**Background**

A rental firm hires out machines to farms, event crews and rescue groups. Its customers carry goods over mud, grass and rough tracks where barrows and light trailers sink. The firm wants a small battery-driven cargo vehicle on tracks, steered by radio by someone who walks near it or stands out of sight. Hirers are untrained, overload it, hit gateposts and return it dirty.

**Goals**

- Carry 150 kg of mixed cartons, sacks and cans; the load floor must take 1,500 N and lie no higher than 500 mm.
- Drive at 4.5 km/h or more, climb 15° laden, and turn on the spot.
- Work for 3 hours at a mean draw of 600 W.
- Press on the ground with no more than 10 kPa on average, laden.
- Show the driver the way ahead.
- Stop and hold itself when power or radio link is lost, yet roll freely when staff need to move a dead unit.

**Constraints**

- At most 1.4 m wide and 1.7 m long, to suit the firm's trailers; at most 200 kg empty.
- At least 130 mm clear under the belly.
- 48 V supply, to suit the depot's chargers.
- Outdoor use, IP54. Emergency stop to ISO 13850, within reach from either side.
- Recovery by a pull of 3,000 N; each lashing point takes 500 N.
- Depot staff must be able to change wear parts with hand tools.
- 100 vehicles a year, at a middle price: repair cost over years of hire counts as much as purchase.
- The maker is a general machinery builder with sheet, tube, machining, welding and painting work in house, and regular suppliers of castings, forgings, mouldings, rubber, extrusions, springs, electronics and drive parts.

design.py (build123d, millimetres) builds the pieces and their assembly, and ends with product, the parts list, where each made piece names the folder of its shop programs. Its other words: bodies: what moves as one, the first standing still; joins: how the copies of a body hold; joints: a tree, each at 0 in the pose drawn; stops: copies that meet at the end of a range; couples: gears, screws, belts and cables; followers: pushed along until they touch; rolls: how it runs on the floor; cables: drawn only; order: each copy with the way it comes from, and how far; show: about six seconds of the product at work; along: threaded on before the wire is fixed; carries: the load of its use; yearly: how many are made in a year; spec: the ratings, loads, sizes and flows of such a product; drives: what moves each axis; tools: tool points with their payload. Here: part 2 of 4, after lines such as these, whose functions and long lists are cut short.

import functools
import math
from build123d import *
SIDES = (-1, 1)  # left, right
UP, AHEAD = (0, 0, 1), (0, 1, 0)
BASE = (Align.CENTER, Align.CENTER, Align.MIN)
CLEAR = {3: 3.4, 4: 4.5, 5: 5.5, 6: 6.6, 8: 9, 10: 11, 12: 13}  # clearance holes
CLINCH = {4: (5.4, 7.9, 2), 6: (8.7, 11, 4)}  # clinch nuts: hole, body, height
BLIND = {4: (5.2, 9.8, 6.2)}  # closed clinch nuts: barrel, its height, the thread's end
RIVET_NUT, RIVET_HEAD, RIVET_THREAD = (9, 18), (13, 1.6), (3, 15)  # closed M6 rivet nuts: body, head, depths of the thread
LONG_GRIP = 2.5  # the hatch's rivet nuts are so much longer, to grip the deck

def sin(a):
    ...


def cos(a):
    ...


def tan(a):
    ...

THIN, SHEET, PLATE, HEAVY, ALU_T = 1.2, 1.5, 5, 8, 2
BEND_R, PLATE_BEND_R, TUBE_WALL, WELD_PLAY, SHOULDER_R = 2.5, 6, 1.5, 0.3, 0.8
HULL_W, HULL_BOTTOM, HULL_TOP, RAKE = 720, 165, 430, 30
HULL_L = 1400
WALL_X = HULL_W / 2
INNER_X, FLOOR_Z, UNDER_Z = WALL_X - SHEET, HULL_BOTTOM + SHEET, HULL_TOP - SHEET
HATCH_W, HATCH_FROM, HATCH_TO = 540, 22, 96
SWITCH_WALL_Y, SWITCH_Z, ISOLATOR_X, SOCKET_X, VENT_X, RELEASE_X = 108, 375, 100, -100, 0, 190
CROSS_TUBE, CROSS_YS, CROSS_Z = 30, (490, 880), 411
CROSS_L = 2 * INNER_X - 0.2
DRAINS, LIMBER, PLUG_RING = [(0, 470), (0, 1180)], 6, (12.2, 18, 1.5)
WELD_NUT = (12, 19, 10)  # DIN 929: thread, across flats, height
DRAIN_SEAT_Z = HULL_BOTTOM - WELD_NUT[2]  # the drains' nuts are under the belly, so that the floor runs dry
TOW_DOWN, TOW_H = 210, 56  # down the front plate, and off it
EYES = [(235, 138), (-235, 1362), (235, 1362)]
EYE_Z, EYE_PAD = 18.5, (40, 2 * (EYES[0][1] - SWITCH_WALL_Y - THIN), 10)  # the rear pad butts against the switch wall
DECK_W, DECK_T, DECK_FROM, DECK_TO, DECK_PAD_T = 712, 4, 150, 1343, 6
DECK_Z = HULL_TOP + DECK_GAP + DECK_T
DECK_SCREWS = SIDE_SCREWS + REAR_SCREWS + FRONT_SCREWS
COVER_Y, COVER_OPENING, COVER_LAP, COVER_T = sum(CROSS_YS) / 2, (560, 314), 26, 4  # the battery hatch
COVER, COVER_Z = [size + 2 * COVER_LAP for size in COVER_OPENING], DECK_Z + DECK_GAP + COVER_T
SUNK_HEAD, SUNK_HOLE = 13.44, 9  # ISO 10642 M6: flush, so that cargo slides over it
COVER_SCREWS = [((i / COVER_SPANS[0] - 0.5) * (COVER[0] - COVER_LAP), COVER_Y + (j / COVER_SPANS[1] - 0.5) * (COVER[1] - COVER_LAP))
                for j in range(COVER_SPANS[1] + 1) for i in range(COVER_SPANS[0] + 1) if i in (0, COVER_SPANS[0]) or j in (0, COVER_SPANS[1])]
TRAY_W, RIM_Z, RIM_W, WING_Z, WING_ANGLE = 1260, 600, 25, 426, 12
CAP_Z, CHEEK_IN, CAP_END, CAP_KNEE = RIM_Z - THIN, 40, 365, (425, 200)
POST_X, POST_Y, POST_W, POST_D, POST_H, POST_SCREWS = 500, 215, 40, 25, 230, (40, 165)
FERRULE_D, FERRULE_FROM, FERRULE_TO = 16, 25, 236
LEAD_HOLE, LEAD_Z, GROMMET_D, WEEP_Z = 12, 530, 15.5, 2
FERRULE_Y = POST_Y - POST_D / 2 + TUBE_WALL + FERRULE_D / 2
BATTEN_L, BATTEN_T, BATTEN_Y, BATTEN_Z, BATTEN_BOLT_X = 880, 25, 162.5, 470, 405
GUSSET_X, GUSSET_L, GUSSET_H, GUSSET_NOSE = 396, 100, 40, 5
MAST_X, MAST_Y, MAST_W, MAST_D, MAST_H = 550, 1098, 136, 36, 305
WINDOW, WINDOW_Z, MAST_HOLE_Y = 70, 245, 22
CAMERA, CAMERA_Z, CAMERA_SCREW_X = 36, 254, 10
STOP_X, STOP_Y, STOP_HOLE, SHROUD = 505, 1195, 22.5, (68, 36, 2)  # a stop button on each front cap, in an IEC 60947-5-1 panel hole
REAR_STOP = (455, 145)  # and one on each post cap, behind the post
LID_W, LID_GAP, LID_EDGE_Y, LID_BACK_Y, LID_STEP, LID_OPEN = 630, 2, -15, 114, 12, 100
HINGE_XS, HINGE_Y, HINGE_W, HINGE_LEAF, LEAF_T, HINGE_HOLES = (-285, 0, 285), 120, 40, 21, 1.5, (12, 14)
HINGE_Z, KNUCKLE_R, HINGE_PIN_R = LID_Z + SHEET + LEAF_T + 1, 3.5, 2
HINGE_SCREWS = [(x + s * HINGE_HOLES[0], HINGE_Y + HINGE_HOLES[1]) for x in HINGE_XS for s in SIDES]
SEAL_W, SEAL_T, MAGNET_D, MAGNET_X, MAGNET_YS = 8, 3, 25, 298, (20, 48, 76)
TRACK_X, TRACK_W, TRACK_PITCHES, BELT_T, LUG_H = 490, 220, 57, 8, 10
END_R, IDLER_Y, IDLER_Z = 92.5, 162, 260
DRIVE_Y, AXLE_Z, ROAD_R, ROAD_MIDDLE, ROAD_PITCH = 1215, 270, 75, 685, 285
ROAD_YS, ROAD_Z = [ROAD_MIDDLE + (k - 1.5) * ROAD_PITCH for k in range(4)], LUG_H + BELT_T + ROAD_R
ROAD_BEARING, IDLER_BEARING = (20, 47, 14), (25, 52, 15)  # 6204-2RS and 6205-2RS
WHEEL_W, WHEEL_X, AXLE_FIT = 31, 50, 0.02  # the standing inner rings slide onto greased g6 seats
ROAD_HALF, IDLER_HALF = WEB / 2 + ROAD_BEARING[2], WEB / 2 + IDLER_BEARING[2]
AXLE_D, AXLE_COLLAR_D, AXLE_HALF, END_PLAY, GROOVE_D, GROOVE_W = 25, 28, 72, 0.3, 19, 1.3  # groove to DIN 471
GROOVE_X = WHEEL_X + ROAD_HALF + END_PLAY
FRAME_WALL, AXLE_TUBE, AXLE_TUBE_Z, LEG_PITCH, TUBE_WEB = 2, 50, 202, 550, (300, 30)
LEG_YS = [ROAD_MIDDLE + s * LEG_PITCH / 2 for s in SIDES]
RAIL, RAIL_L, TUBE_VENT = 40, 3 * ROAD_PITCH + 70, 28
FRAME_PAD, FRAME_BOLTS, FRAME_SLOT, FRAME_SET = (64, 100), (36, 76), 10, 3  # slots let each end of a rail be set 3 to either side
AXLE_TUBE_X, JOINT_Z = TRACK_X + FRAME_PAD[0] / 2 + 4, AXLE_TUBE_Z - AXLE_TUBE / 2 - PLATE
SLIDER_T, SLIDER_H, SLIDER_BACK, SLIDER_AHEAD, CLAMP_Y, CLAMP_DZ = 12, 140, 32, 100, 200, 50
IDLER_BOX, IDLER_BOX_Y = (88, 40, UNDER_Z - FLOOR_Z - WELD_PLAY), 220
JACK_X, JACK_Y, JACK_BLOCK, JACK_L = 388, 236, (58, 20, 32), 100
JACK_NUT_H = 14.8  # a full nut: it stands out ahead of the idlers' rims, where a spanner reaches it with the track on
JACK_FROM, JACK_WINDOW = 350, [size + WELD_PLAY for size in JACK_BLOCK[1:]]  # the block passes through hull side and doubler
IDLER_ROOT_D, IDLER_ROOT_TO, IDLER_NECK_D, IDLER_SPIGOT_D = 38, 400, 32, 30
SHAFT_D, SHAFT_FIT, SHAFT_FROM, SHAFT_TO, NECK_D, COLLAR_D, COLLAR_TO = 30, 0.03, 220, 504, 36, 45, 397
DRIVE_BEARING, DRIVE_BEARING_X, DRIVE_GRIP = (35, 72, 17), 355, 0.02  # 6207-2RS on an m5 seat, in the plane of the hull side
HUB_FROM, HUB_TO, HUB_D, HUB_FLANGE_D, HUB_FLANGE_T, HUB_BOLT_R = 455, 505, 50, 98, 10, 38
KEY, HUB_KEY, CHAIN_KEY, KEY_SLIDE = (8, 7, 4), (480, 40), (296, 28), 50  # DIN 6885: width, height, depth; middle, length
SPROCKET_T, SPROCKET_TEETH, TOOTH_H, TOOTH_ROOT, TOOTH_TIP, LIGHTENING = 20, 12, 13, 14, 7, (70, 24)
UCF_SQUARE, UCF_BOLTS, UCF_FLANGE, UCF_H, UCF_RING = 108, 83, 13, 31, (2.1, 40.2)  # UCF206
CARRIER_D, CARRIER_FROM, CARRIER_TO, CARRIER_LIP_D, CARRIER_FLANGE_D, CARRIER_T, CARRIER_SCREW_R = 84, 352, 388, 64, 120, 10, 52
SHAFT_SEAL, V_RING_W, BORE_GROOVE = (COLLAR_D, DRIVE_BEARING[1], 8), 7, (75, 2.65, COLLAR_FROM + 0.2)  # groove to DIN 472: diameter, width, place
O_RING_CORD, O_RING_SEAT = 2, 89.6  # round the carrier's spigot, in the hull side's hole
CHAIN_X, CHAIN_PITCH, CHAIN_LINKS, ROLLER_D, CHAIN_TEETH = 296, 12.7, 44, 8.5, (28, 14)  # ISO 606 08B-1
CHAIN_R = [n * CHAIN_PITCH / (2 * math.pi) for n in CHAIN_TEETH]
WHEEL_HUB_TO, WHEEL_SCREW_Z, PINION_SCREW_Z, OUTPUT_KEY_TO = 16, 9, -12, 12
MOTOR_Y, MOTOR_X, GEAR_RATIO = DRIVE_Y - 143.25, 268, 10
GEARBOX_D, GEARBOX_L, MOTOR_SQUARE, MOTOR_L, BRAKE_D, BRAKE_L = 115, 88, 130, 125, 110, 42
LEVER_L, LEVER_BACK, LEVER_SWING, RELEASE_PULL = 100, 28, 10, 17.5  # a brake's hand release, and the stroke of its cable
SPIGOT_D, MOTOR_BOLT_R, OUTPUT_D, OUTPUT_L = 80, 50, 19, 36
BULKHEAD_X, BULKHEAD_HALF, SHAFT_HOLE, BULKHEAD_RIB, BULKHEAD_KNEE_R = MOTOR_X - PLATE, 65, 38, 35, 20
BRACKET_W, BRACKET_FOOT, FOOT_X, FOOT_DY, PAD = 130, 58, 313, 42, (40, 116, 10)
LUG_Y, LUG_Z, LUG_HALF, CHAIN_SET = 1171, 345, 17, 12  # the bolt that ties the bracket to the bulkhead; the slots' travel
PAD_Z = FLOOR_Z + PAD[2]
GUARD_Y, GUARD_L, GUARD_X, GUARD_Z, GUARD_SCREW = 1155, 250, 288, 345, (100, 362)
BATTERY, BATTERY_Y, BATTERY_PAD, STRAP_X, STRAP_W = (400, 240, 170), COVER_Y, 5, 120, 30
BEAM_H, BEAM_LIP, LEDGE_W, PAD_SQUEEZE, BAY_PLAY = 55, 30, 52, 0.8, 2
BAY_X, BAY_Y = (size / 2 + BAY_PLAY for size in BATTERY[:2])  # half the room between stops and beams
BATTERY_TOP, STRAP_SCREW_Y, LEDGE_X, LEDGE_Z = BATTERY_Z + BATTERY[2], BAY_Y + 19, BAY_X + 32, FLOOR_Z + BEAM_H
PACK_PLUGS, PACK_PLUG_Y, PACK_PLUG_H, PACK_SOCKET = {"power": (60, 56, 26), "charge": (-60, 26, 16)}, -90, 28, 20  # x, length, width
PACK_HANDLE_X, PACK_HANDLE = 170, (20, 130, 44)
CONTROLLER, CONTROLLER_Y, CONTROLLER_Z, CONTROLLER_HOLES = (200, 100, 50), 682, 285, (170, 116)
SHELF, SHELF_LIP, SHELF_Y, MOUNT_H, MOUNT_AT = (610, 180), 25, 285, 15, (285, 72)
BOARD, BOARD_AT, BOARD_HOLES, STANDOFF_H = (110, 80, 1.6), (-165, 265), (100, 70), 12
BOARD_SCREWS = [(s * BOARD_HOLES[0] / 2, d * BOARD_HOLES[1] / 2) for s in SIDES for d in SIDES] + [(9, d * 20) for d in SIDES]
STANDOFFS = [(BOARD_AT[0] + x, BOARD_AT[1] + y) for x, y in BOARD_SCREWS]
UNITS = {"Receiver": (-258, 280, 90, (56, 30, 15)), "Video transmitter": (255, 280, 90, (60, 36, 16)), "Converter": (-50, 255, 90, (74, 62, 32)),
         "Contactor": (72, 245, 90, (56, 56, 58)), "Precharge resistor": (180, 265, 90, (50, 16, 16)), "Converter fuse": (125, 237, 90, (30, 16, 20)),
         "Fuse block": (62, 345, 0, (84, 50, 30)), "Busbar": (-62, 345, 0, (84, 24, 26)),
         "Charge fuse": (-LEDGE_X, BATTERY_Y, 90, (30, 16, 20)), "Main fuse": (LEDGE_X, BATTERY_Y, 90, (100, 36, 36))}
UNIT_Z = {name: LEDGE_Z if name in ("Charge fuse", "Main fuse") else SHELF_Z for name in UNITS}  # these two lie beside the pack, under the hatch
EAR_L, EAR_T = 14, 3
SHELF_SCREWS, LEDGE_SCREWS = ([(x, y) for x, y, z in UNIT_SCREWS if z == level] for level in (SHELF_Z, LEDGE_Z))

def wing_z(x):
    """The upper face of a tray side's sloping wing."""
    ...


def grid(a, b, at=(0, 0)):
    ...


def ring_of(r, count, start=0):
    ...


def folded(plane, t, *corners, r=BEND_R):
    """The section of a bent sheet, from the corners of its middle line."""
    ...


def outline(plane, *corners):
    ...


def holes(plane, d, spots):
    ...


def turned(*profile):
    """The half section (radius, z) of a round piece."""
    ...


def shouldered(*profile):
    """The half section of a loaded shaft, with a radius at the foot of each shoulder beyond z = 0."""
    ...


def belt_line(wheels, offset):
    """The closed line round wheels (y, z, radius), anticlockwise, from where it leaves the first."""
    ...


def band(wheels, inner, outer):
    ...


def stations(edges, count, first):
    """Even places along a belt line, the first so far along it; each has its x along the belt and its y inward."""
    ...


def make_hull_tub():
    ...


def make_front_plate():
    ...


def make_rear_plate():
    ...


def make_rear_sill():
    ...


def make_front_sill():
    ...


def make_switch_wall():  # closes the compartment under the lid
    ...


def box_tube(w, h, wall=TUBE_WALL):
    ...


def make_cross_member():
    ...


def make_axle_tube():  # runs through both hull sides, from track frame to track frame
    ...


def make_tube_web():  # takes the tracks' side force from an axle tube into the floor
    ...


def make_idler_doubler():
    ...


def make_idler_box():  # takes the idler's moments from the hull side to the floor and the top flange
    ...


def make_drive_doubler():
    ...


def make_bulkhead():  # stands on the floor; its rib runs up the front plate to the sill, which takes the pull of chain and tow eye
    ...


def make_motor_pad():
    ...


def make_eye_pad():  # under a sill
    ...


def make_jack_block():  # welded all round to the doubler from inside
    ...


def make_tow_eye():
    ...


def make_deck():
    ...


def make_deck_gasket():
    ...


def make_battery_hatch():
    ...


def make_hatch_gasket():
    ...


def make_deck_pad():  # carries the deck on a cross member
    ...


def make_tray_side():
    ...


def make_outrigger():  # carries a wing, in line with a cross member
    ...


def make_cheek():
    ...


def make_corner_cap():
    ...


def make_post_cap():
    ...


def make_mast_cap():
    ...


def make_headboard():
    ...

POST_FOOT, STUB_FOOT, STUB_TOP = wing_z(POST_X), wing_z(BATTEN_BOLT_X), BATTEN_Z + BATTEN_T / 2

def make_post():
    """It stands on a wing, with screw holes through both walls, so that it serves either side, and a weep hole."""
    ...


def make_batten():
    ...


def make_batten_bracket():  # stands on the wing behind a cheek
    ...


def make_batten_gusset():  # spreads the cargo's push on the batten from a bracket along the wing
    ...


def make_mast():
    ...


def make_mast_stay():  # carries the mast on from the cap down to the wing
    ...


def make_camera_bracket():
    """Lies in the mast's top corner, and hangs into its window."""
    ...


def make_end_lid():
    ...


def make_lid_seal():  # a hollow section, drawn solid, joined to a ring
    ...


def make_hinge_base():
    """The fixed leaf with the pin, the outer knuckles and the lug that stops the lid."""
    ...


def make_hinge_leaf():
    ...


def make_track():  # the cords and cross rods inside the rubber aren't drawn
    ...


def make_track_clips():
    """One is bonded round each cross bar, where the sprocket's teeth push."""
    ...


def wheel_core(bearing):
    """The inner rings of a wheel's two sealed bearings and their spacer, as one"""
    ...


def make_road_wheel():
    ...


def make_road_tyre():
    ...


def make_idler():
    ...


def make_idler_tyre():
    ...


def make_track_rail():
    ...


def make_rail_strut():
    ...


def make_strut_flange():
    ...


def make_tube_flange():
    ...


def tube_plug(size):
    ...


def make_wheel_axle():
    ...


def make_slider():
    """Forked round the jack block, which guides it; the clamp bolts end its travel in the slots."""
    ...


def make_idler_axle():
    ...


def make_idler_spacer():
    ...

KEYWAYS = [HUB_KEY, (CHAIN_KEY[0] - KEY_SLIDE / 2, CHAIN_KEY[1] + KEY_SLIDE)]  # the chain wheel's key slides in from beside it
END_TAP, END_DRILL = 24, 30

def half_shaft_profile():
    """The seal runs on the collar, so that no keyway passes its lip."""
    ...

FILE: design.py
def make_half_shaft():
    drilled = SHAFT_TO - END_DRILL
    with BuildPart() as shaft:
        revolve(shouldered(*half_shaft_profile()), Axis.Z)
        revolve(turned((0, SHAFT_TO), (5, SHAFT_TO), (5, SHAFT_TO - END_TAP), (4.25, SHAFT_TO - END_TAP), (4.25, drilled), (0, drilled - 4.25 / tan(59))),
                Axis.Z, mode=Mode.SUBTRACT)  # M10
        with BuildSketch(Plane.YZ.offset(SHAFT_D / 2 - KEY[2])):
            for middle, long in KEYWAYS:
                with Locations((0, middle)):
                    SlotOverall(long, KEY[0], rotation=90)
        extrude(amount=KEY[1], mode=Mode.SUBTRACT)
    return shaft.part


HUB_FACE = TRACK_X - SPROCKET_T / 2
KEYWAY_TO = SHAFT_D / 2 + KEY[1] - KEY[2] + 0.3


def sprocket_hub_profile():
    bore, r, spigot, flange, back = SHAFT_D / 2, HUB_D / 2, HUB_D / 2 - 0.05, HUB_FLANGE_D / 2, HUB_FACE - HUB_FLANGE_T
    return [(bore, HUB_FROM + 1), (bore + 1, HUB_FROM), (r - 0.5, HUB_FROM), (r, HUB_FROM + 0.5), (r, back), (flange - 0.5, back), (flange, back + 0.5),
            (flange, HUB_FACE - 0.5), (flange - 0.5, HUB_FACE), (spigot, HUB_FACE), (spigot, HUB_TO - 1), (spigot - 1, HUB_TO), (bore + 0.5, HUB_TO), (bore, HUB_TO - 0.5)]


def make_sprocket_hub():
    with BuildPart() as hub:
        revolve(turned(*sprocket_hub_profile()), Axis.Z)
        with Locations((0, 0, HUB_FROM)):
            Box(KEYWAY_TO, KEY[0], HUB_TO - HUB_FROM, align=(Align.MIN, Align.CENTER, Align.MIN), mode=Mode.SUBTRACT)
        extrude(holes(Plane.XY.offset(HUB_FACE), 8, ring_of(HUB_BOLT_R, 6, 30)), -HUB_FLANGE_T, mode=Mode.SUBTRACT)  # M8
    return hub.part


def make_end_washer():
    with BuildPart() as washer:
        Cylinder(HUB_D / 2 - 2, PLATE, align=BASE)
        Hole(CLEAR[10] / 2)
    return washer.part


def seal_carrier_profile():
    """One bore takes the outer bearing and the seal, so that the seal is centred on the shaft."""
    lip, bore, r, flange, face = CARRIER_LIP_D / 2, DRIVE_BEARING[1] / 2, CARRIER_D / 2, CARRIER_FLANGE_D / 2, WALL_X + CARRIER_T
    return [(lip, CARRIER_FROM), (r - 1, CARRIER_FROM), (r, CARRIER_FROM + 1), (r, WALL_X), (flange - 0.5, WALL_X), (flange, WALL_X + 0.5), (flange, face - 0.5),
            (flange - 0.5, face), (r, face), (r, CARRIER_TO - 1), (r - 1, CARRIER_TO), (bore + 0.5, CARRIER_TO), (bore, CARRIER_TO - 1), (bore, DRIVE_BEARING_X), (lip, DRIVE_BEARING_X)]


def make_seal_carrier():
    with BuildPart() as carrier:
        revolve(turned(*seal_carrier_profile()), Axis.Z)
        extrude(holes(Plane.XY.offset(BORE_GROOVE[2]), BORE_GROOVE[0], [(0, 0)]), BORE_GROOVE[1], mode=Mode.SUBTRACT)
        extrude(holes(Plane.XY.offset(WALL_X), CLEAR[8], ring_of(CARRIER_SCREW_R, 6)), CARRIER_T, mode=Mode.SUBTRACT)
    return carrier.part


def make_right_motor_bracket():
    """Bolted to the floor by its foot and to the bulkhead by its lug; it slides in slots to tighten the chain."""
    t, low, half, y, z = PLATE / 2, PAD_Z - AXLE_Z, BRACKET_W / 2, LUG_Y - MOTOR_Y, LUG_Z - AXLE_Z
    tip = y + LUG_HALF
    with BuildPart() as bracket:
        extrude(folded(Plane.XZ, PLATE, (t, 0), (t, low + t), (BRACKET_FOOT, low + t), r=PLATE_BEND_R), half, both=True)
        with BuildSketch(Plane.YZ) as head:
            Polygon((-half, 0), (half, 0), (half, 25), (half + 18, z - LUG_HALF), (tip, z - LUG_HALF), (tip, z + LUG_HALF), (half - 20, z + LUG_HALF), (-half, 52), align=None)
            fillet([v for v in head.vertices() if v.Y > 1], 10)
        extrude(amount=PLATE)
        for d, spots in ((SPIGOT_D + 0.4, [(0, 0)]), (CLEAR[8], ring_of(MOTOR_BOLT_R, 4, 45)), (CLEAR[12], [(y, z)])):
            extrude(holes(Plane.YZ, d, spots), PLATE, mode=Mode.SUBTRACT)
        with BuildSketch(Plane.XY.offset(low)):
            with Locations(*[(FOOT_X - MOTOR_X, s * FOOT_DY) for s in SIDES]):
                SlotCenterToCenter(CHAIN_SET, CLEAR[8], rotation=90)
        extrude(amount=PLATE, mode=Mode.SUBTRACT)
    return bracket.part


def make_left_motor_bracket():
    with BuildPart() as bracket:
        mirror(make_right_motor_bracket(), Plane.XZ)
    return bracket.part


def make_chain_guard():
    x = INNER_X - THIN / 2
    with BuildPart() as guard:
        extrude(folded(Plane.XZ, THIN, (GUARD_X, GUARD_Z - 10), (GUARD_X, GUARD_Z), (x, GUARD_Z), (x, GUARD_SCREW[1] + 9)), GUARD_L / 2, both=True)
        extrude(holes(Plane.YZ.offset(x), CLEAR[5], [(s * GUARD_SCREW[0], GUARD_SCREW[1]) for s in SIDES]), THIN, both=True, mode=Mode.SUBTRACT)
    return guard.part


SET_SCREW_Z = UCF_RING[1] - 4.7


def make_bearing_housing():
    with BuildPart() as housing:
        with BuildSketch():
            RectangleRounded(UCF_SQUARE, UCF_SQUARE, 12.5)
            with GridLocations(UCF_BOLTS, UCF_BOLTS, 2, 2):
                Circle(6, mode=Mode.SUBTRACT)
        extrude(amount=UCF_FLANGE)
        with Locations((0, 0, UCF_FLANGE)):
            Cone(43, 39, UCF_H - UCF_FLANGE, align=BASE)
        revolve(turned((0, 0), (23, 0), (23, 11.95), (26.05, 11.95), (26.05, 24.05), (23, 24.05), (23, UCF_H), (0, UCF_H)), Axis.Z, mode=Mode.SUBTRACT)
    return housing.part


def make_bearing_insert():
    r, (a, b) = SHAFT_D / 2, UCF_RING
    with BuildPart() as ring:
        revolve(turned((r, a), (22, a), (22, 12), (26, 12), (26, 24), (22, 24), (22, b), (r, b)), Axis.Z)
        extrude(holes(Plane.YZ, 6, [(0, SET_SCREW_Z)]), 30, mode=Mode.SUBTRACT)
    return ring.part


def chain_wheel(which, bore, key, hub_d, hub_from, hub_to, screw_z):
    """An 08B-1 wheel with a finished bore, a keyway (width, top) and a tapped hole over it."""
    r = CHAIN_R[which]
    with BuildPart() as wheel:
        with BuildSketch():
            Circle(r + 3)
            with PolarLocations(r, CHAIN_TEETH[which], 90):
                Circle(ROLLER_D / 2 + 0.15, mode=Mode.SUBTRACT)
                Polygon((-2, -3.9), (5, -6.4), (5, 6.4), (-2, 3.9), align=None, mode=Mode.SUBTRACT)
        extrude(amount=3.6, both=True)
        extrude(holes(Plane.XY.offset(hub_from), hub_d, [(0, 0)]), hub_to - hub_from)
        with Locations((0, 0, hub_to)):
            CounterSinkHole(bore / 2, bore / 2 + 1, counter_sink_angle=90)
        Box(key[1], key[0], 80, align=(Align.MIN, Align.CENTER, Align.CENTER), mode=Mode.SUBTRACT)
        extrude(holes(Plane.YZ, 6, [(0, screw_z)]), hub_d, mode=Mode.SUBTRACT)
    return wheel.part


def make_chain_wheel():
    return chain_wheel(0, SHAFT_D, (KEY[0], KEYWAY_TO), 60, -14, WHEEL_HUB_TO, WHEEL_SCREW_Z)


def make_pinion():
    return chain_wheel(1, OUTPUT_D, (6, OUTPUT_KEY_TO + 0.3), 41, -20, 3.6, PINION_SCREW_Z)


def make_chain():
    wheels = [(DRIVE_Y, AXLE_Z, CHAIN_R[0]), (MOTOR_Y, AXLE_Z, CHAIN_R[1])]
    line = belt_line(wheels, 0)
    with BuildPart() as chain:
        for s in SIDES:  # the link plates are drawn as two bands
            extrude(band(wheels, -5.5, 5.5).moved(Pos(s * 5.6, 0, 0)), 1.5, both=True)
        with BuildSketch(Plane.YZ):
            with Locations(*stations(line, CHAIN_LINKS, line[0].length + line[1].length / 2)):
                Circle(ROLLER_D / 2)
        extrude(amount=8, both=True)
    return chain.part


# The gearmotor lies along its own z, with the gearbox's face at 0 and its own x ahead.
MOTOR_FROM = -GEARBOX_L - MOTOR_L
LEVER_Z = MOTOR_FROM - LEVER_BACK
LEAD_ZS, LEAD_OUT = (-125, -165, MOTOR_FROM - BRAKE_L / 2), 82  # phases, Hall sensors, brake


def make_gearbox_case():
    r = GEARBOX_D / 2
    with BuildPart() as case:
        revolve(turned((41, -GEARBOX_L), (r, -GEARBOX_L), (r, -1), (r - 1, 0), (SPIGOT_D / 2, 0), (SPIGOT_D / 2, 3), (SPIGOT_D / 2 - 1, 4), (17.55, 4), (17.55, -44.9), (41, -44.9)), Axis.Z)
        extrude(holes(Plane.XY, 8, ring_of(MOTOR_BOLT_R, 4, 45)), -18, mode=Mode.SUBTRACT)
    return case.part


def make_gearbox_output():
    r, shoulder = OUTPUT_D / 2, CHAIN_X - 20 - MOTOR_X
    with BuildPart() as output:
        revolve(turned((0, -60), (6.05, -60), (6.05, 0.1 - GEARBOX_L), (40, 0.1 - GEARBOX_L), (40, -45), (17.5, -45), (17.5, shoulder), (r, shoulder),
                       (r, OUTPUT_L - 1), (r - 1, OUTPUT_L), (0, OUTPUT_L)), Axis.Z)
        with BuildSketch(Plane.YZ):
            with Locations((0, shoulder + 13)):
                SlotOverall(22, 6, rotation=90)
        extrude(amount=OUTPUT_KEY_TO)
    return output.part


def make_motor_stator():
    with BuildPart() as stator:
        with BuildSketch(Plane.XY.offset(MOTOR_FROM)) as frame:
            Rectangle(MOTOR_SQUARE, MOTOR_SQUARE)
            chamfer(frame.vertices(), 22)
        extrude(amount=MOTOR_L)
        with Locations((-MOTOR_SQUARE / 2, 0, sum(LEAD_ZS[:2]) / 2)):
            Box(2 * (LEAD_OUT - MOTOR_SQUARE / 2), 44, 72)
        a, b = MOTOR_FROM + 16, -GEARBOX_L - 16
        revolve(turned((0, MOTOR_FROM), (8.55, MOTOR_FROM), (8.55, a), (35.5, a), (35.5, b), (8.55, b), (8.55, -GEARBOX_L), (0, -GEARBOX_L)), Axis.Z, mode=Mode.SUBTRACT)
    return stator.part


def make_motor_rotor():
    """Magnet drum, shaft, sun gear and brake disc."""
    a, b, disc = MOTOR_FROM + 16.1, -GEARBOX_L - 16.1, MOTOR_FROM - 6
    with BuildPart() as rotor:
        revolve(turned((0, disc - 8), (38, disc - 8), (38, disc), (8.5, disc), (8.5, a), (13, a), (13, a + 10), (35, a + 10), (35, b - 10), (13, b - 10), (13, b), (8.5, b),
                       (8.5, -GEARBOX_L - 1), (6, -GEARBOX_L - 1), (6, -61), (0, -61)), Axis.Z)
    return rotor.part


def make_brake():
    r, end = BRAKE_D / 2, MOTOR_FROM - BRAKE_L
    with BuildPart() as brake:
        revolve(turned((0, end), (r - 3, end), (r, end + 3), (r, MOTOR_FROM), (12, MOTOR_FROM), (12, MOTOR_FROM - 5.8), (40, MOTOR_FROM - 5.8), (40, MOTOR_FROM - 14.2), (0, MOTOR_FROM - 14.2)), Axis.Z)
        extrude(holes(Plane.YZ.offset(1 - r), 12, [(0, LEAD_ZS[2])]), r - 1 - LEAD_OUT)
        for s in SIDES:  # the release lever's pivots
            extrude(holes(Plane.XZ.offset(s * (r - 1)), 6, [(0, LEVER_Z)]), s * 9)
        with BuildSketch(Plane.XY.offset(MOTOR_FROM)):  # the arm that the cable's sheath bears on
            with Locations(((r + LEVER_L) / 2, 0)):
                SlotCenterToCenter(LEVER_L - r, 20)
            with Locations((LEVER_L, 0)):
                Circle(2.6, mode=Mode.SUBTRACT)
        extrude(amount=-4)
    return brake.part


def make_brake_lever():
    """A yoke round the brake; pulled toward the motor, it lifts the armature against the brake's springs."""
    r = BRAKE_D / 2 + 3
    with BuildPart() as lever:
        with BuildSketch():
            Circle(r + 3)
            Circle(r, mode=Mode.SUBTRACT)
            split(bisect_by=Plane.YZ.offset(-7))
        extrude(amount=6, both=True)
        with BuildSketch():
            with Locations((r + 1, 0)):
                Rectangle(LEVER_L - r + 7, 14, align=(Align.MIN, Align.CENTER))
        extrude(amount=2.5, both=True)
        extrude(holes(Plane.XZ, 6.1, [(0, 0)]), BRAKE_D, both=True, mode=Mode.SUBTRACT)
    return lever.part


def make_release_guide():
    """Panel face at 0, handle toward +z."""
    return revolved((0, -28), (6, -28), (6, 0), (9, 0), (9, 4), (5, 4), (5, 8), (3.05, 8), (3.05, RELEASE_PULL - 20), (4.05, RELEASE_PULL - 20), (4.05, -24), (0, -24))


def make_release_handle():
    with BuildPart() as handle:
        revolve(turned((0, -24), (4, -24), (4, -20), (3, -20), (3, 30), (0, 30)), Axis.Z)
        with Locations((0, 0, 30)):
            Cylinder(6, 56, rotation=(0, 90, 0))
    return handle.part


# ---------------------------------------------------------------- electrics

def make_floor_beam():
    """Stands on the floor from side to side, beside the battery; its lip takes the straps."""
    t, half = SHEET / 2, CROSS_L / 2
    with BuildPart() as beam:
        extrude(folded(Plane.YZ, SHEET, (BAY_Y + t, 0), (BAY_Y + t, BEAM_H - t), (BAY_Y + BEAM_LIP, BEAM_H - t)), half, both=True)
        for s in SIDES:
            extrude(outline(Plane.XZ, (s * (half - LIMBER), 0), (s * half, 0), (s * half, LIMBER)), BATTERY[1], both=True, mode=Mode.SUBTRACT)
        extrude(outline(Plane.XZ, (-LIMBER, 0), (LIMBER, 0), (0, LIMBER)), BATTERY[1], both=True, mode=Mode.SUBTRACT)
        extrude(holes(Plane.XY, CLINCH[6][0], [(s * STRAP_X, STRAP_SCREW_Y) for s in SIDES]), BEAM_H, mode=Mode.SUBTRACT)
    return beam.part


def make_battery_stop():
    """Its bend leads the pack in; its ledge takes either fuse."""
    t = SHEET / 2
    with BuildPart() as stop:
        extrude(folded(Plane.XZ, SHEET, (BAY_X + t, 0), (BAY_X + t, BEAM_H - t), (BAY_X + LEDGE_W, BEAM_H - t)), BAY_Y, both=True)
        for s in SIDES:
            extrude(outline(Plane.YZ, (s * (BAY_Y - LIMBER), 0), (s * BAY_Y, 0), (s * BAY_Y, LIMBER)), BATTERY[0], both=True, mode=Mode.SUBTRACT)
        extrude(holes(Plane.XY, CLINCH[4][0], [(LEDGE_X, y - BATTERY_Y) for _, y in LEDGE_SCREWS]), BEAM_H, mode=Mode.SUBTRACT)
    return stop.part


BEARER_L = 2 * BAY_Y - 0.2


def make_battery_bearer():
    """Ribs the belly under the pack, from floor beam to floor beam."""
    with BuildPart() as bearer:
        extrude(box_tube(POST_W, POST_D), BEARER_L / 2, both=True)
    return bearer.part


STRAP_H = BATTERY_TOP + BATTERY_PAD - PAD_SQUEEZE - FLOOR_Z - BEAM_H


def make_battery_strap():
    y, t, top = BAY_Y + ALU_T / 2, ALU_T / 2, STRAP_H + ALU_T / 2
    with BuildPart() as strap:
        extrude(folded(Plane.YZ, ALU_T, (-BAY_Y - BEAM_LIP, t), (-y, t), (-y, top), (y, top), (y, t), (BAY_Y + BEAM_LIP, t)), STRAP_W / 2, both=True)
        extrude(holes(Plane.XY, 7.5, [(0, s * STRAP_SCREW_Y) for s in SIDES]), ALU_T, mode=Mode.SUBTRACT)
    return strap.part


def make_battery_pad():
    with BuildPart() as pad:
        with BuildSketch():
            RectangleRounded(STRAP_W, BATTERY[1] - 20, 3)
        extrude(amount=BATTERY_PAD)
    return pad.part


def make_shelf():
    """Its long edges are folded up, and carry it from mount to mount."""
    t, (rear, front) = SHEET / 2, (SHELF_Y + s * (SHELF[1] - SHEET) / 2 for s in SIDES)
    with BuildPart() as shelf:
        extrude(folded(Plane.YZ, SHEET, (rear, SHELF_LIP), (rear, t), (front, t), (front, SHELF_LIP)), SHELF[0] / 2, both=True)
        for d, spots in ((CLEAR[6], grid(2 * MOUNT_AT[0], 2 * MOUNT_AT[1], (0, SHELF_Y))), (CLINCH[4][0], SHELF_SCREWS), (4.2, STANDOFFS)):
            extrude(holes(Plane.XY, d, spots), SHEET, mode=Mode.SUBTRACT)
    return shelf.part


def make_control_board():
    with BuildPart() as board:
        with BuildSketch():
            Rectangle(*BOARD[:2])
            with Locations(*BOARD_SCREWS):
                Circle(1.6, mode=Mode.SUBTRACT)
        extrude(amount=BOARD[2])
    return board.part


def make_battery():
    wide, long, high = PACK_HANDLE
    with BuildPart() as pack:
        Box(*BATTERY, align=BASE)
        fillet(pack.edges().filter_by(Axis.Z), 10)
        fillet(pack.edges().group_by(Axis.Z)[0], 5)
        with BuildSketch(*[Plane.YZ.offset(s * PACK_HANDLE_X) for s in SIDES]):
            with Locations((0, BATTERY[2])):
                RectangleRounded(long, 2 * high, 18)
                RectangleRounded(long - 24, 2 * high - 24, 6, mode=Mode.SUBTRACT)
        extrude(amount=wide / 2, both=True)
        for x, *size in PACK_PLUGS.values():
            extrude(plug_outline(*size).moved(Pos(x, PACK_PLUG_Y, BATTERY[2])), -PACK_SOCKET, mode=Mode.SUBTRACT)
    return pack.part


def plug_outline(long, wide):
    """Keyed by two cut corners."""
    with BuildSketch() as shape:
        Rectangle(long, wide)
        chamfer(shape.vertices().group_by(Axis.Y)[-1], 4)
    return shape.sketch


def pack_plug(name):
    with BuildPart() as plug:
        extrude(plug_outline(*PACK_PLUGS[name][1:]), PACK_SOCKET + PACK_PLUG_H)
    return plug.part


def make_controller():
    long, wide, high = CONTROLLER
    with BuildPart() as controller:
        with BuildSketch():
            RectangleRounded(long, CONTROLLER_HOLES[1] + 14, 5)
            with GridLocations(*CONTROLLER_HOLES, 2, 2):
                Circle(CLEAR[5] / 2, mode=Mode.SUBTRACT)
        extrude(amount=4)
        Box(long, wide, high - 10, align=BASE)
        with GridLocations(0, 12, 1, 8):
            Box(long - 30, 3, high, align=BASE)
    return controller.part


def shelf_unit(name, posts=(), barrel=False):
    """A bought unit on its two ears, with terminal posts (x, y) that reach its full height."""
    long, wide, high = UNITS[name][3]
    body = high - 8 * bool(posts)
    with BuildPart() as unit:
        with BuildSketch():
            RectangleRounded(long + 2 * EAR_L, min(wide, 20), 3)
            with GridLocations(long + EAR_L, 0, 2, 1):
                Circle(CLEAR[4] / 2, mode=Mode.SUBTRACT)
        extrude(amount=EAR_T)
        with BuildSketch():
            Circle(wide / 2) if barrel else RectangleRounded(long, wide, 3)
        extrude(amount=body)
        if posts:
            extrude(holes(Plane.XY, 14, posts), high)
    return unit.part


def make_isolator():
    """Panel face at 0, key toward +z."""
    with BuildPart() as switch:
        revolve(turned((0, -42), (25, -42), (25, -THIN), (12, -THIN), (12, 18), (0, 18)), Axis.Z)
        with Locations((0, 0, 18)):
            Box(8, 22, 20, align=BASE)
        extrude(holes(Plane.XY.offset(-42), 14, [(-14, 0), (14, 0)]), -10)
    return switch.part


def make_charge_socket():
    """Its contacts are sleeves, sunk in the insulator."""
    with BuildPart() as socket:
        revolve(turned((0, -26), (16, -26), (16, -THIN), (12, -THIN), (12, 16), (9, 16), (9, 8), (0, 8)), Axis.Z)
        extrude(holes(Plane.XY, 3, [(-4, 0), (4, 0)]), 8, both=True, mode=Mode.SUBTRACT)
    return socket.part


def make_socket_cap():
    return revolved((12, 7), (14.5, 7), (14.5, 18), (13.5, 19), (0, 19), (0, 16), (12, 16))


def make_stop_shroud():
    """Stands higher than the mushroom, to keep branches off it; two gaps let fingers in and rain out."""
    d, high, wall = SHROUD
    with BuildPart() as shroud:
        revolve(turned((STOP_HOLE / 2, 0), (d / 2 - 4, 0), (d / 2, high), (d / 2 - 3, high), (d / 2 - 7, wall), (STOP_HOLE / 2, wall)), Axis.Z)
        with Locations((0, 0, wall)):
            Box(d, 26, high, align=BASE, mode=Mode.SUBTRACT)
    return shroud.part


def make_stop_button():
    with BuildPart() as button:
        revolve(turned((0, -45), (11, -45), (11, 0), (15, 0), (15, 10), (9, 10), (9, 16), (20, 16), (20, 23), (15, 29), (0, 31)), Axis.Z)
    return button.part


def make_camera():
    with BuildPart() as camera:
        Box(CAMERA, CAMERA, 30, align=BASE)
        fillet(camera.edges().filter_by(Axis.Z), 4)
        Cylinder(8, 44, align=BASE)
        extrude(holes(Plane.XY, 4, [(-CAMERA_SCREW_X, 0), (CAMERA_SCREW_X, 0)]), 8, mode=Mode.SUBTRACT)
    return camera.part


def whip(d, *through):
    with BuildPart() as aerial:
        extrude(holes(Plane.XY.offset(FERRULE_FROM), FERRULE_D, [(0, 0)]), FERRULE_TO - FERRULE_FROM)
        with BuildLine(Plane.XZ) as rod:
            Spline((0, FERRULE_TO), *through, tangents=[(0, 1), (through[-1][0] - through[-2][0], through[-1][1] - through[-2][1])])
        sweep(holes(Plane.XY.offset(FERRULE_TO), d, [(0, 0)]), rod.line)
        extrude(holes(Plane.XZ, 6, [(0, z) for z in POST_SCREWS]), FERRULE_D, both=True, mode=Mode.SUBTRACT)
    return aerial.part


def make_control_whip():
    return whip(8, (-10, 300), (-31, 390), (-84, 610), (-147, 910), (-180, 1070))


def make_video_whip():
    return whip(12, (8, 340), (14, 460), (-4, 650), (-29, 925), (-42, 1070))


def make_saddle():
    with BuildPart() as saddle:
        Box(34, 16, 22, align=BASE)
        with Locations((0, 0, 4)):
            Box(28, 16, 16, align=BASE, mode=Mode.SUBTRACT)
    return saddle.part


# ---------------------------------------------------------------- standard parts

def hexagon(across, low, high):
    with BuildPart() as prism:
        with BuildSketch(Plane.XY.offset(low)):
            RegularPolygon(across / 2, 6, major_radius=False)
        extrude(amount=high - low)
    return prism.part


AF = {4: 7, 5: 8, 6: 10, 8: 13, 10: 16, 12: 18, 16: 24}


def shank(d, long):
    return [(0, -long), (d / 2 - 0.1 * min(d, 6), -long), (d / 2, 0.1 * min(d, 6) - long), (d / 2, 0)]


def hex_bolt(d, long):
    with BuildPart() as bolt:
        revolve(turned(*shank(d, long), (0, 0)), Axis.Z)
        add(hexagon(AF[d], 0, {6: 4, 8: 5.3, 10: 6.4, 12: 7.5, 16: 10}[d]))
    return bolt.part


def socket_screw(d, long, button=False):
    r, high, key = ({3: 2.85, 4: 3.8, 5: 4.75, 6: 5.25}[d], 0.55 * d, 0.65 * d) if button else ({4: 3.5, 8: 6.5}[d], d, 0.8 * d)
    head = [(r, 0.15 * high), (0.9 * r, 0.4 * high), (0.45 * r, high)] if button else [(r, 0.9 * high), (0.9 * r, high)]
    with BuildPart() as screw:
        revolve(turned(*shank(d, long), (r, 0), *head, (0, high)), Axis.Z)
        add(hexagon(key, 0.45 * high, high), mode=Mode.SUBTRACT)
    return screw.part


def sunk_screw(d, long):
    with BuildPart() as screw:
        revolve(turned(*shank(d, long)[:-1], (d / 2, (d - SUNK_HEAD) / 2), (SUNK_HEAD / 2, 0), (0, 0)), Axis.Z)
        add(hexagon(0.65 * d, -0.4 * d, 0), mode=Mode.SUBTRACT)
    return screw.part


def set_screw(d, long):
    with BuildPart() as screw:
        revolve(turned(*shank(d, long), (0, 0)), Axis.Z)
        add(hexagon(d / 2, -3, 0), mode=Mode.SUBTRACT)
    return screw.part


def nut(d, across, high):
    with BuildPart() as piece:
        add(hexagon(across, 0, high))
        Hole(d / 2)
    return piece.part


def lock_nut(d):
    high, overall = {4: (3.2, 5), 5: (4.7, 6.2), 6: (5.2, 7), 16: (14.8, 19.6)}[d]
    with BuildPart() as piece:
        add(hexagon(AF[d], 0, high))
        revolve(turned((0, high), (0.47 * AF[d], high), (0.4 * AF[d], overall), (0, overall)), Axis.Z)
        Hole(d / 2)
    return piece.part


CAP_NUT_THREAD = 16


def make_cap_nut():
    with BuildPart() as piece:
        add(hexagon(AF[12], 0, 10))
        Cylinder(8.5, 13.5, align=BASE)
        with Locations((0, 0, 13.5)):
            Sphere(8.5)
        Cylinder(6, CAP_NUT_THREAD, align=BASE, mode=Mode.SUBTRACT)
    return piece.part


def ring(bore, outside, high):
    with BuildPart() as piece:
        Cylinder(outside / 2, high, align=BASE)
        Hole(bore / 2)
    return piece.part


WASHERS = {6: (6.4, 12, 1.6), 8: (8.4, 16, 1.6), 12: (13, 24, 2.5), 16: (17, 30, 4)}


def revolved(*profile):
    with BuildPart() as piece:
        revolve(turned(*profile), Axis.Z)
    return piece.part


def clinch_nut(d):
    hole, body, high = CLINCH[d]
    return revolved((d / 2, -0.9), (hole / 2, -0.9), (hole / 2, 0), (body / 2, 0), (body / 2, high), (d / 2, high))


def blind_nut(d):
    (hole, body, _), (barrel, high, deep) = CLINCH[d], BLIND[d]
    return revolved((d / 2, -0.9), (hole / 2, -0.9), (hole / 2, 0), (body / 2, 0), (body / 2, 2), (barrel / 2, 2), (barrel / 2, high), (0, high), (0, deep + 1), (d / 2, deep))


def bearing_rings(bore, outside, wide):
    r, edge = bore / 2, 1
    return revolved((r, edge), (r + edge, 0), (r + 4.3, 0), (r + 4.3, wide), (r + edge, wide), (r, wide - edge)), ring(bore + 8.7, outside, wide)


def rivet_nut(more=0):  # the bulge that it forms under the sheet isn't drawn
    (body, long), (head, high), (start, end) = (RIVET_NUT[0], RIVET_NUT[1] + more), RIVET_HEAD, [deep + more for deep in RIVET_THREAD]
    return revolved((0, -long), (body / 2, -long), (body / 2, 0), (head / 2, 0), (head / 2, high), (3.5, high), (3.5, -start), (3, -start), (3, -end), (0, -end - 1))


def make_bore_circlip():
    r = BORE_GROOVE[0] / 2
    with BuildPart() as clip:
        with BuildSketch():
            Circle(r)
            Circle(r - 5.5, mode=Mode.SUBTRACT)
            with Locations((r, 0)):
                Rectangle(20, 16, mode=Mode.SUBTRACT)
        extrude(amount=2.5)
    return clip.part


def make_circlip():
    with BuildPart() as clip:
        with BuildSketch():
            Circle(GROOVE_D / 2 + 2.6)
            with Locations((GROOVE_D / 2 + 2, 0)):
                RectangleRounded(4.6, 10, 2)
                Rectangle(10, 2, mode=Mode.SUBTRACT)
            Circle(GROOVE_D / 2, mode=Mode.SUBTRACT)
        extrude(amount=1.2)
    return clip.part


def parallel_key(long):
    with BuildPart() as key:
        with BuildSketch(Plane.YZ.offset(SHAFT_D / 2 - KEY[2])):
            SlotOverall(long, KEY[0], rotation=90)
        extrude(amount=KEY[1])
    return key.part


def make_shaft_seal():
    r, outer, wide = SHAFT_SEAL[0] / 2, SHAFT_SEAL[1] / 2, SHAFT_SEAL[2]
    return revolved((r, 1), (r + 2, 1), (r + 2, 5), (outer - 2, 5), (outer - 2, 0), (outer, 0), (outer, wide), (r, wide))


def make_o_ring():
    with BuildPart() as seal:
        Torus((CARRIER_D + O_RING_CORD) / 2, O_RING_CORD / 2)
    return seal.part


def make_mud_shield():
    r, wide = 0.98 * COLLAR_D / 2, V_RING_W  # stretched onto the shaft
    return revolved((r, 2), (r + 4, 0), (r + 5, 0), (r + 2, 2.5), (r + 4, 3), (r + 4, wide), (r, wide))


def make_grommet():
    half = [(LEAD_HOLE / 2, THIN / 2), (GROMMET_D / 2, THIN / 2), (GROMMET_D / 2 - 1, THIN / 2 + 1.5), (3, THIN / 2 + 1.5)]
    return revolved(*half, *[(r, -z) for r, z in half[::-1]])


def make_gland():
    with BuildPart() as gland:
        revolve(turned((2.5, -8), (6, -8), (6, 5.5), (8.3, 5.5), (8.3, 17), (6, 22), (2.5, 22)), Axis.Z)
        add(nut(12, 15, 3.5))
    return gland.part


def make_eye_bolt():
    with BuildPart() as eye:
        revolve(turned(*shank(8, 13), (10, 0), (10, 3), (5, 6), (0, 6)), Axis.Z)
        with Locations((0, 0, EYE_Z)):
            Torus(14, 4, rotation=(90, 0, 0))
    return eye.part


# ---------------------------------------------------------------- cargo

def carton(long, wide, high):
    with BuildPart() as box:
        Box(long, wide, high, align=(Align.MIN, Align.MIN, Align.MIN))
        fillet(box.edges().group_by(Axis.Z)[-1], 5)
        with Locations((long / 2, wide / 2, high)):
            Box(2, wide, 2, mode=Mode.SUBTRACT)
    return box.part


def sack(wide, high, rows):
    """A filled sack that lies flat on z = 0; each row (y, fullness) scales its section."""
    shape = [(0.38, 0), (0.48, 0.22), (0.47, 0.52), (0.32, 0.84), (0, 1), (-0.34, 0.93), (-0.56, 0.66), (-0.52, 0.33), (-0.44, 0)]
    with BuildPart() as bag:
        for y, full in rows:
            with BuildSketch(Plane.XZ.offset(-y)):
                with BuildLine():
                    skin = Spline(*[(x * wide * (1 + full) / 2, z * high * full) for x, z in shape])
                    Line(skin @ 1, skin @ 0)
                make_face()
        loft()
    return bag.part


def make_can():
    with BuildPart() as can:
        Box(136, 340, 385, align=BASE)
        fillet(can.edges().filter_by(Axis.Z), 18)
        with BuildSketch(Plane.YZ):
            with Locations((-70, 390)):
                RectangleRounded(190, 70, 14)
                RectangleRounded(150, 40, 8, mode=Mode.SUBTRACT)
        extrude(amount=62, both=True)
        extrude(holes(Plane.XY.offset(385), 56, [(0, 110)]), 26)
    return can.part


def make_stretcher():
    """A folded stretcher: two tube frames round the cloth."""
    with BuildPart() as bundle:
        with BuildSketch(Plane.XZ) as cloth:
            Polygon((-52, 0), (52, 0), (36, 230), (10, 360), (-32, 360), (-38, 230), align=None)
            fillet(cloth.vertices().group_by(Axis.Y)[-1], 12)
        extrude(amount=190, both=True)
        for x, high in ((-30, 410), (12, 385)):
            with BuildLine(Plane.YZ.offset(x)) as frame:
                FilletPolyline((-196, 20), (-196, high), (196, high), (196, 20), radius=60)
            sweep(holes(Plane.XY.offset(20), 22, [(x, -196)]), frame.line)
    return bundle.part


# ---------------------------------------------------------------- places

def facing(at, z_dir, x_dir=(1, 0, 0)):
    return Plane(at, x_dir=x_dir, z_dir=z_dir).location


def outward(s, x, y, z, x_dir=UP):
    """On side s, with the piece's own z pointing away from the middle."""
    return facing((s * x, y, z), (s, 0, 0), x_dir)


def inward(s, x, y, z, x_dir=UP):
    return facing((s * x, y, z), (-s, 0, 0), x_dir)


def handed(s, x, y, z):
    """A piece drawn for the right side; on the left it is turned half round."""
    return Location((s * x, y, z), (0, 0, 90 - 90 * s))


def hanging(x, y, z):
    return facing((x, y, z), (0, 0, -1))


def radial(place, r, z):
    """A set screw of a round piece, its tip at radius r on the piece's own x."""
    return place * facing((r + 8, 0, z), (1, 0, 0), AHEAD)


FRONT = Location((0, HULL_L, 0), (0, 0, 180))
REAR_FACE = facing((0, SHEET, HULL_TOP), (0, -cos(RAKE), -sin(RAKE)))
FRONT_FACE = FRONT * REAR_FACE
FLIP = Location((0, 0, 0), (0, 180, 0))
CORNERS = [(end, s) for end in (Location(), FRONT) for s in SIDES]  # rear left, rear right, front right, front left
CAPS = [end * Pos(0, 0, CAP_Z + THIN / 2) * (FLIP if s < 0 else Location()) for end, s in CORNERS]
CHEEKS = [end * Location((s * WALL_X, SHEET, 0), (0, 0, 90 - 45 * s)) * Pos(0, -s * THIN / 2, 0) for end, s in CORNERS]
LEGS = [(s * TRACK_X, y) for s in SIDES for y in LEG_YS]

LEG_BOLTS = [Pos(x, y, JOINT_Z + PLATE) for leg in LEGS for x, y in grid(*FRAME_BOLTS, leg)]
AXLES = [(s, y) for s in SIDES for y in ROAD_YS]
WHEELS = [facing((s * (TRACK_X + d * WHEEL_X), y, ROAD_Z), (s * d, 0, 0), UP) for s, y in AXLES for d in SIDES]  # of each pair the inner, then the outer
IDLERS = [outward(s, TRACK_X + d * WHEEL_X, IDLER_Y, IDLER_Z) for s in SIDES for d in SIDES]
SHAFTS = [outward(s, 0, DRIVE_Y, AXLE_Z) for s in SIDES]
SPROCKET_BOLTS = [place * Pos(a, b, HUB_FACE) for place in SHAFTS for a, b in ring_of(HUB_BOLT_R, 6, 30)]
MOTORS = [outward(s, MOTOR_X, MOTOR_Y, AXLE_Z, AHEAD) for s in SIDES]
OUTPUTS = [outward(s, MOTOR_X, MOTOR_Y, AXLE_Z) for s in SIDES]
FLANGES = [inward(s, BULKHEAD_X, DRIVE_Y, AXLE_Z) for s in SIDES]
FLANGE_BOLTS = [place * Pos(a, b, 0) for place in FLANGES for a, b in grid(UCF_BOLTS, UCF_BOLTS)]
LEVERS = [place * Pos(0, 0, LEVER_Z) for place in MOTORS]
CLAMPS = [(s, IDLER_Z + d * CLAMP_DZ) for s in SIDES for d in SIDES]
FEET = [(s * FOOT_X, MOTOR_Y + d * FOOT_DY) for s in SIDES for d in SIDES]
GUARD_SCREWS = [(s, GUARD_Y + d * GUARD_SCREW[0], GUARD_SCREW[1]) for s in SIDES for d in SIDES]
CONTROLLER_SCREWS = [(s, y, z) for s in SIDES for y, z in grid(*CONTROLLER_HOLES, (CONTROLLER_Y, CONTROLLER_Z))]
MOUNTS = grid(2 * MOUNT_AT[0], 2 * MOUNT_AT[1], (0, SHELF_Y))
STRAP_SCREWS = [(s * STRAP_X, BATTERY_Y + d * STRAP_SCREW_Y) for d in SIDES for s in SIDES]
MAST = Pos(MAST_X, MAST_Y, RIM_Z)
GROMMETS = [*[inward(s, POST_X - (POST_W - TUBE_WALL) / 2, POST_Y, LEAD_Z) for s in SIDES], MAST * Pos(0, MAST_HOLE_Y, -THIN / 2)]
BATTEN_BOLTS = [facing((s * BATTEN_BOLT_X, BATTEN_Y - BATTEN_T / 2, BATTEN_Z), (0, -1, 0)) for s in SIDES]
JACK_HEAD_Y = IDLER_Y + IDLER_ROOT_D / 2 + JACK_L
STOPS = [Pos(s * x, y, RIM_Z) for x, y in ((STOP_X, STOP_Y), REAR_STOP) for s in SIDES]
TOW_EYES = [FRONT_FACE * Pos(s * (BULKHEAD_X + PLATE / 2), -TOW_DOWN, SHEET) for s in SIDES]  # in line with the bulkheads
SACK_ROWS = [(0, 0.4), (50, 0.7), (170, 0.97), (330, 1), (460, 0.75), (520, 0.4)]


def on_wall(x):
    return facing((x, SWITCH_WALL_Y, SWITCH_Z), (0, -1, 0))


def on_shelf(name):
    x, y, turn, _ = UNITS[name]
    return Location((x, y, UNIT_Z[name]), (0, 0, turn))


def on_wing(s, x, y):
    return Location((s * x, y, wing_z(x)), (0, -s * WING_ANGLE, 0))


def off_hatch(x, y, ahead):
    """Cargo that lies on the hatch's front edge, and on the deck so far ahead of its own origin."""
    tilt = math.degrees(math.atan2(COVER_Z - DECK_Z, y + ahead - COVER_Y - COVER[1] / 2))
    return Location((x, y + ahead, DECK_Z), (-tilt, 0, 0)) * Pos(0, -ahead, 0)


def onto_hatch(x, y, turn):
    """Cargo that lies with its hindmost corner on the deck, and across the hatch's rear edge."""
    tilt = math.degrees(math.atan2(COVER_Z - DECK_Z, COVER_Y - COVER[1] / 2 - y))
    return Location((x, y, DECK_Z), (tilt, 0, 0)) * Rot(0, 0, turn)


if __name__ == "__main__":
    drive_inner, drive_outer = bearing_rings(*DRIVE_BEARING)

    def each(piece, places):
        return [place * piece for place in places]

    assembly = Compound(children=[
        Location() * make_hull_tub(),  # Hull tub-1
        REAR_FACE * make_rear_plate(),  # Rear plate-1
        FRONT_FACE * make_front_plate(),  # Front plate-1
        Pos(0, 0, UNDER_Z) * make_rear_sill(),  # Rear sill-1
        Pos(0, 0, UNDER_Z) * make_front_sill(),  # Front sill-1
        Pos(0, SWITCH_WALL_Y, 0) * make_switch_wall(),  # Switch wall-1
        *each(make_cross_member(), [outward(1, 0, y, CROSS_Z) for y in CROSS_YS]),  # Cross member
        *each(make_axle_tube(), [outward(1, 0, y, AXLE_TUBE_Z) for y in LEG_YS]),  # Axle tube
        *each(make_tube_web(), [facing((0, y - d * AXLE_TUBE / 2, FLOOR_Z), (0, -d, 0), (d, 0, 0)) for d, y in zip(SIDES, LEG_YS)]),  # Tube web
        *each(make_tube_flange(), [Pos(x, y, JOINT_Z) for x, y in LEGS]),  # Tube flange
        *each(tube_plug(AXLE_TUBE), [outward(s, AXLE_TUBE_X, y, AXLE_TUBE_Z) for s in SIDES for y in LEG_YS]),  # Tube end cap
        *each(make_idler_doubler(), [inward(s, INNER_X, CLAMP_Y, IDLER_Z, AHEAD) for s in SIDES]),  # Idler doubler
        *each(make_idler_box(), [Location((s * (INNER_X - IDLER_BOX[1]), IDLER_BOX_Y, FLOOR_Z), (0, 0, -90 * s)) for s in SIDES]),  # Idler box
        *each(make_drive_doubler(), [inward(s, INNER_X, DRIVE_Y, AXLE_Z) for s in SIDES]),  # Drive doubler
        *each(make_bulkhead(), [Pos(s * (BULKHEAD_X + PLATE / 2), DRIVE_Y, AXLE_Z) for s in SIDES]),  # Bulkhead
        *each(make_motor_pad(), [Pos(s * FOOT_X, MOTOR_Y, FLOOR_Z) for s in SIDES]),  # Motor pad
        *each(make_jack_block(), [handed(s, JACK_FROM, JACK_Y, IDLER_Z) for s in SIDES]),  # Jack block
        *each(make_tow_eye(), TOW_EYES),  # Tow eye
        *each(make_cap_nut(), [inward(s, INNER_X - PLATE, CLAMP_Y, z) for s, z in CLAMPS]),  # Cap nut
        *each(nut(*WELD_NUT), [*[hanging(x, y, HULL_BOTTOM) for x, y in DRAINS], *[outward(s, MOTOR_X + PLATE, LUG_Y, LUG_Z) for s in SIDES]]),  # Weld nut
        *each(ring(*PLUG_RING), [hanging(x, y, DRAIN_SEAT_Z) for x, y in DRAINS]),  # Plug ring
        *each(hex_bolt(12, 16), [hanging(x, y, DRAIN_SEAT_Z - PLUG_RING[2]) for x, y in DRAINS]),  # Drain plug
        *each(rivet_nut(), [Pos(x, y, HULL_TOP) for x, y in DECK_SCREWS]),  # Deck nut
        Pos(0, 0, HULL_TOP) * make_deck_gasket(),  # Deck gasket-1
        *each(make_deck_pad(), [Pos(0, y, CROSS_Z + CROSS_TUBE / 2) for y in CROSS_YS]),  # Deck pad
        Pos(0, 0, DECK_Z - DECK_T) * make_deck(),  # Deck-1
        *each(socket_screw(6, 16, True), [Pos(x, y, DECK_Z) for x, y in DECK_SCREWS]),  # Deck screw
        *each(rivet_nut(LONG_GRIP), [Pos(x, y, DECK_Z) for x, y in COVER_SCREWS]),  # Hatch nut
        Pos(0, 0, DECK_Z) * make_hatch_gasket(),  # Hatch gasket-1
        Pos(0, 0, COVER_Z - COVER_T) * make_battery_hatch(),  # Battery hatch-1
        *each(sunk_screw(6, 20), [Pos(x, y, COVER_Z) for x, y in COVER_SCREWS]),  # Hatch screw
        *each(make_eye_bolt(), [Pos(x, y, HULL_TOP) for x, y in EYES]),  # Lashing eye
        *each(make_eye_pad(), [hanging(x, y, UNDER_Z) for x, y in EYES]),  # Eye pad

        *each(make_tray_side(), [handed(s, 0, HULL_L / 2, 0) for s in SIDES]),  # Tray side
        *each(make_outrigger(), [handed(s, 0, y, 0) for s in SIDES for y in CROSS_YS]),  # Outrigger
        *each(make_cheek(), CHEEKS),  # Cheek
        *each(make_post_cap(), CAPS[:2]),  # Post cap
        CAPS[3] * make_corner_cap(),  # Corner cap-1
        CAPS[2] * make_mast_cap(),  # Mast cap-1
        FRONT * make_headboard(),  # Headboard-1
        *each(make_grommet(), GROMMETS),  # Grommet
        *each(make_post(), [handed(s, POST_X, POST_Y, POST_FOOT) for s in SIDES]),  # Post
        Pos(-POST_X, FERRULE_Y, RIM_Z) * make_control_whip(),  # Control whip-1
        Pos(POST_X, FERRULE_Y, RIM_Z) * make_video_whip(),  # Video whip-1
        *each(socket_screw(6, 12, True), [facing((s * POST_X, POST_Y - POST_D / 2, RIM_Z + z), (0, -1, 0)) for s in SIDES for z in POST_SCREWS]),  # Whip screw
        *each(make_batten_bracket(), [handed(s, BATTEN_BOLT_X, BATTEN_Y + (BATTEN_T + PLATE) / 2, STUB_FOOT) for s in SIDES]),  # Batten bracket
        *each(make_batten_gusset(), [on_wing(s, GUSSET_X, BATTEN_Y + BATTEN_T / 2 + PLATE) for s in SIDES]),  # Batten gusset
        outward(1, 0, BATTEN_Y, BATTEN_Z) * make_batten(),  # Batten-1
        *each(ring(*WASHERS[6]), BATTEN_BOLTS),  # Batten washer
        *each(hex_bolt(6, 40), [p * Pos(0, 0, WASHERS[6][2]) for p in BATTEN_BOLTS]),  # Batten bolt
        *each(lock_nut(6), [p * hanging(0, 0, -BATTEN_T - PLATE) for p in BATTEN_BOLTS]),  # Batten nut
        MAST * make_mast(),  # Mast-1
        Pos(0, MAST_Y, 0) * make_mast_stay(),  # Mast stay-1
        MAST * make_camera_bracket(),  # Camera bracket-1
        *each(socket_screw(4, 10, True), [MAST * Pos(s * CAMERA_SCREW_X, MAST_HOLE_Y, MAST_H) for s in SIDES]),  # Bracket screw
        *each(lock_nut(4), [MAST * hanging(s * CAMERA_SCREW_X, MAST_HOLE_Y, MAST_H - 2 * SHEET) for s in SIDES]),  # Bracket nut
        MAST * facing((0, 2 * SHEET, CAMERA_Z), AHEAD) * make_camera(),  # Camera-1
        *each(socket_screw(4, 8, True), [MAST * facing((s * CAMERA_SCREW_X, SHEET, CAMERA_Z), (0, -1, 0)) for s in SIDES]),  # Camera screw

        Location() * make_end_lid(),  # End lid-1
        *each(make_hinge_base(), [Pos(x, HINGE_Y, HINGE_Z) for x in HINGE_XS]),  # Hinge base
        *each(make_hinge_leaf(), [Pos(x, HINGE_Y, HINGE_Z) for x in HINGE_XS]),  # Hinge leaf
        *each(blind_nut(4), [hanging(x, y, UNDER_Z) for x, y in HINGE_SCREWS]),  # Hinge nut
        *each(socket_screw(4, 8, True), [Pos(x, y, HULL_TOP + LEAF_T) for x, y in HINGE_SCREWS]),  # Hinge screw
        Pos(0, (HATCH_FROM + HATCH_TO) / 2, HULL_TOP) * make_lid_seal(),  # Lid seal-1
        *each(revolved((0, 0), (MAGNET_D / 2, 0), (MAGNET_D / 2, LID_GAP), (0, LID_GAP)), [Pos(s * MAGNET_X, y, HULL_TOP) for s in SIDES for y in MAGNET_YS]),  # Lid magnet

        *each(make_track(), [Pos(s * TRACK_X, 0, 0) for s in SIDES]),  # Track
        *each(make_track_clips(), [Pos(s * TRACK_X, 0, 0) for s in SIDES]),  # Track clips
        *each(make_track_rail(), [facing((s * TRACK_X, ROAD_MIDDLE, ROAD_Z), AHEAD) for s in SIDES]),  # Track rail
        *each(tube_plug(RAIL), [facing((s * TRACK_X, ROAD_MIDDLE + d * RAIL_L / 2, ROAD_Z), (0, d, 0)) for s in SIDES for d in SIDES]),  # Rail end cap
        *each(make_rail_strut(), [Pos(x, y, ROAD_Z + RAIL / 2) for x, y in LEGS]),  # Rail strut
        *each(make_strut_flange(), [Pos(x, y, JOINT_Z - HEAVY) for x, y in LEGS]),  # Strut flange
        *each(ring(*WASHERS[8]), LEG_BOLTS),  # Frame washer
        *each(hex_bolt(8, 16), [p * Pos(0, 0, WASHERS[8][2]) for p in LEG_BOLTS]),  # Frame bolt
        *each(make_wheel_axle(), [outward(s, TRACK_X, y, ROAD_Z) for s, y in AXLES]),  # Wheel axle
        *each(make_road_wheel(), WHEELS),  # Road wheel
        *each(make_road_tyre(), WHEELS),  # Road tyre
        *each(wheel_core(ROAD_BEARING), WHEELS),  # Wheel bearing inner
        *each(make_circlip(), [p * Pos(0, 0, GROOVE_X - WHEEL_X + 0.05) for p in WHEELS]),  # Circlip

        *each(make_slider(), [outward(s, WALL_X, IDLER_Y, IDLER_Z, AHEAD) for s in SIDES]),  # Slider
        *each(make_idler_axle(), [outward(s, WALL_X + SLIDER_T, IDLER_Y, IDLER_Z) for s in SIDES]),  # Idler axle
        *each(make_idler(), IDLERS),  # Idler
        *each(make_idler_tyre(), IDLERS),  # Idler tyre
        *each(wheel_core(IDLER_BEARING), IDLERS),  # Idler bearing inner
        *each(make_idler_spacer(), [p * Pos(0, 0, IDLER_HALF) for p in IDLERS[::2]]),  # Idler spacer
        *each(ring(*WASHERS[16]), [p * Pos(0, 0, IDLER_HALF) for p in IDLERS[1::2]]),  # Idler washer
        *each(lock_nut(16), [p * Pos(0, 0, IDLER_HALF + WASHERS[16][2]) for p in IDLERS[1::2]]),  # Idler nut
        *each(ring(*WASHERS[12]), [outward(s, WALL_X + SLIDER_T, CLAMP_Y, z) for s, z in CLAMPS]),  # Clamp washer
        *each(hex_bolt(12, 35), [outward(s, WALL_X + SLIDER_T + WASHERS[12][2], CLAMP_Y, z) for s, z in CLAMPS]),  # Clamp bolt
        *each(hex_bolt(16, JACK_L), [facing((s * JACK_X, JACK_HEAD_Y, IDLER_Z), AHEAD) for s in SIDES]),  # Jack screw
        *each(nut(16, 24, JACK_NUT_H), [facing((s * JACK_X, JACK_Y + JACK_BLOCK[1] / 2, IDLER_Z), AHEAD) for s in SIDES]),  # Jack locknut

        *each(make_bearing_housing(), FLANGES),  # Flange bearing housing
        *each(make_bearing_insert(), FLANGES),  # Flange bearing insert
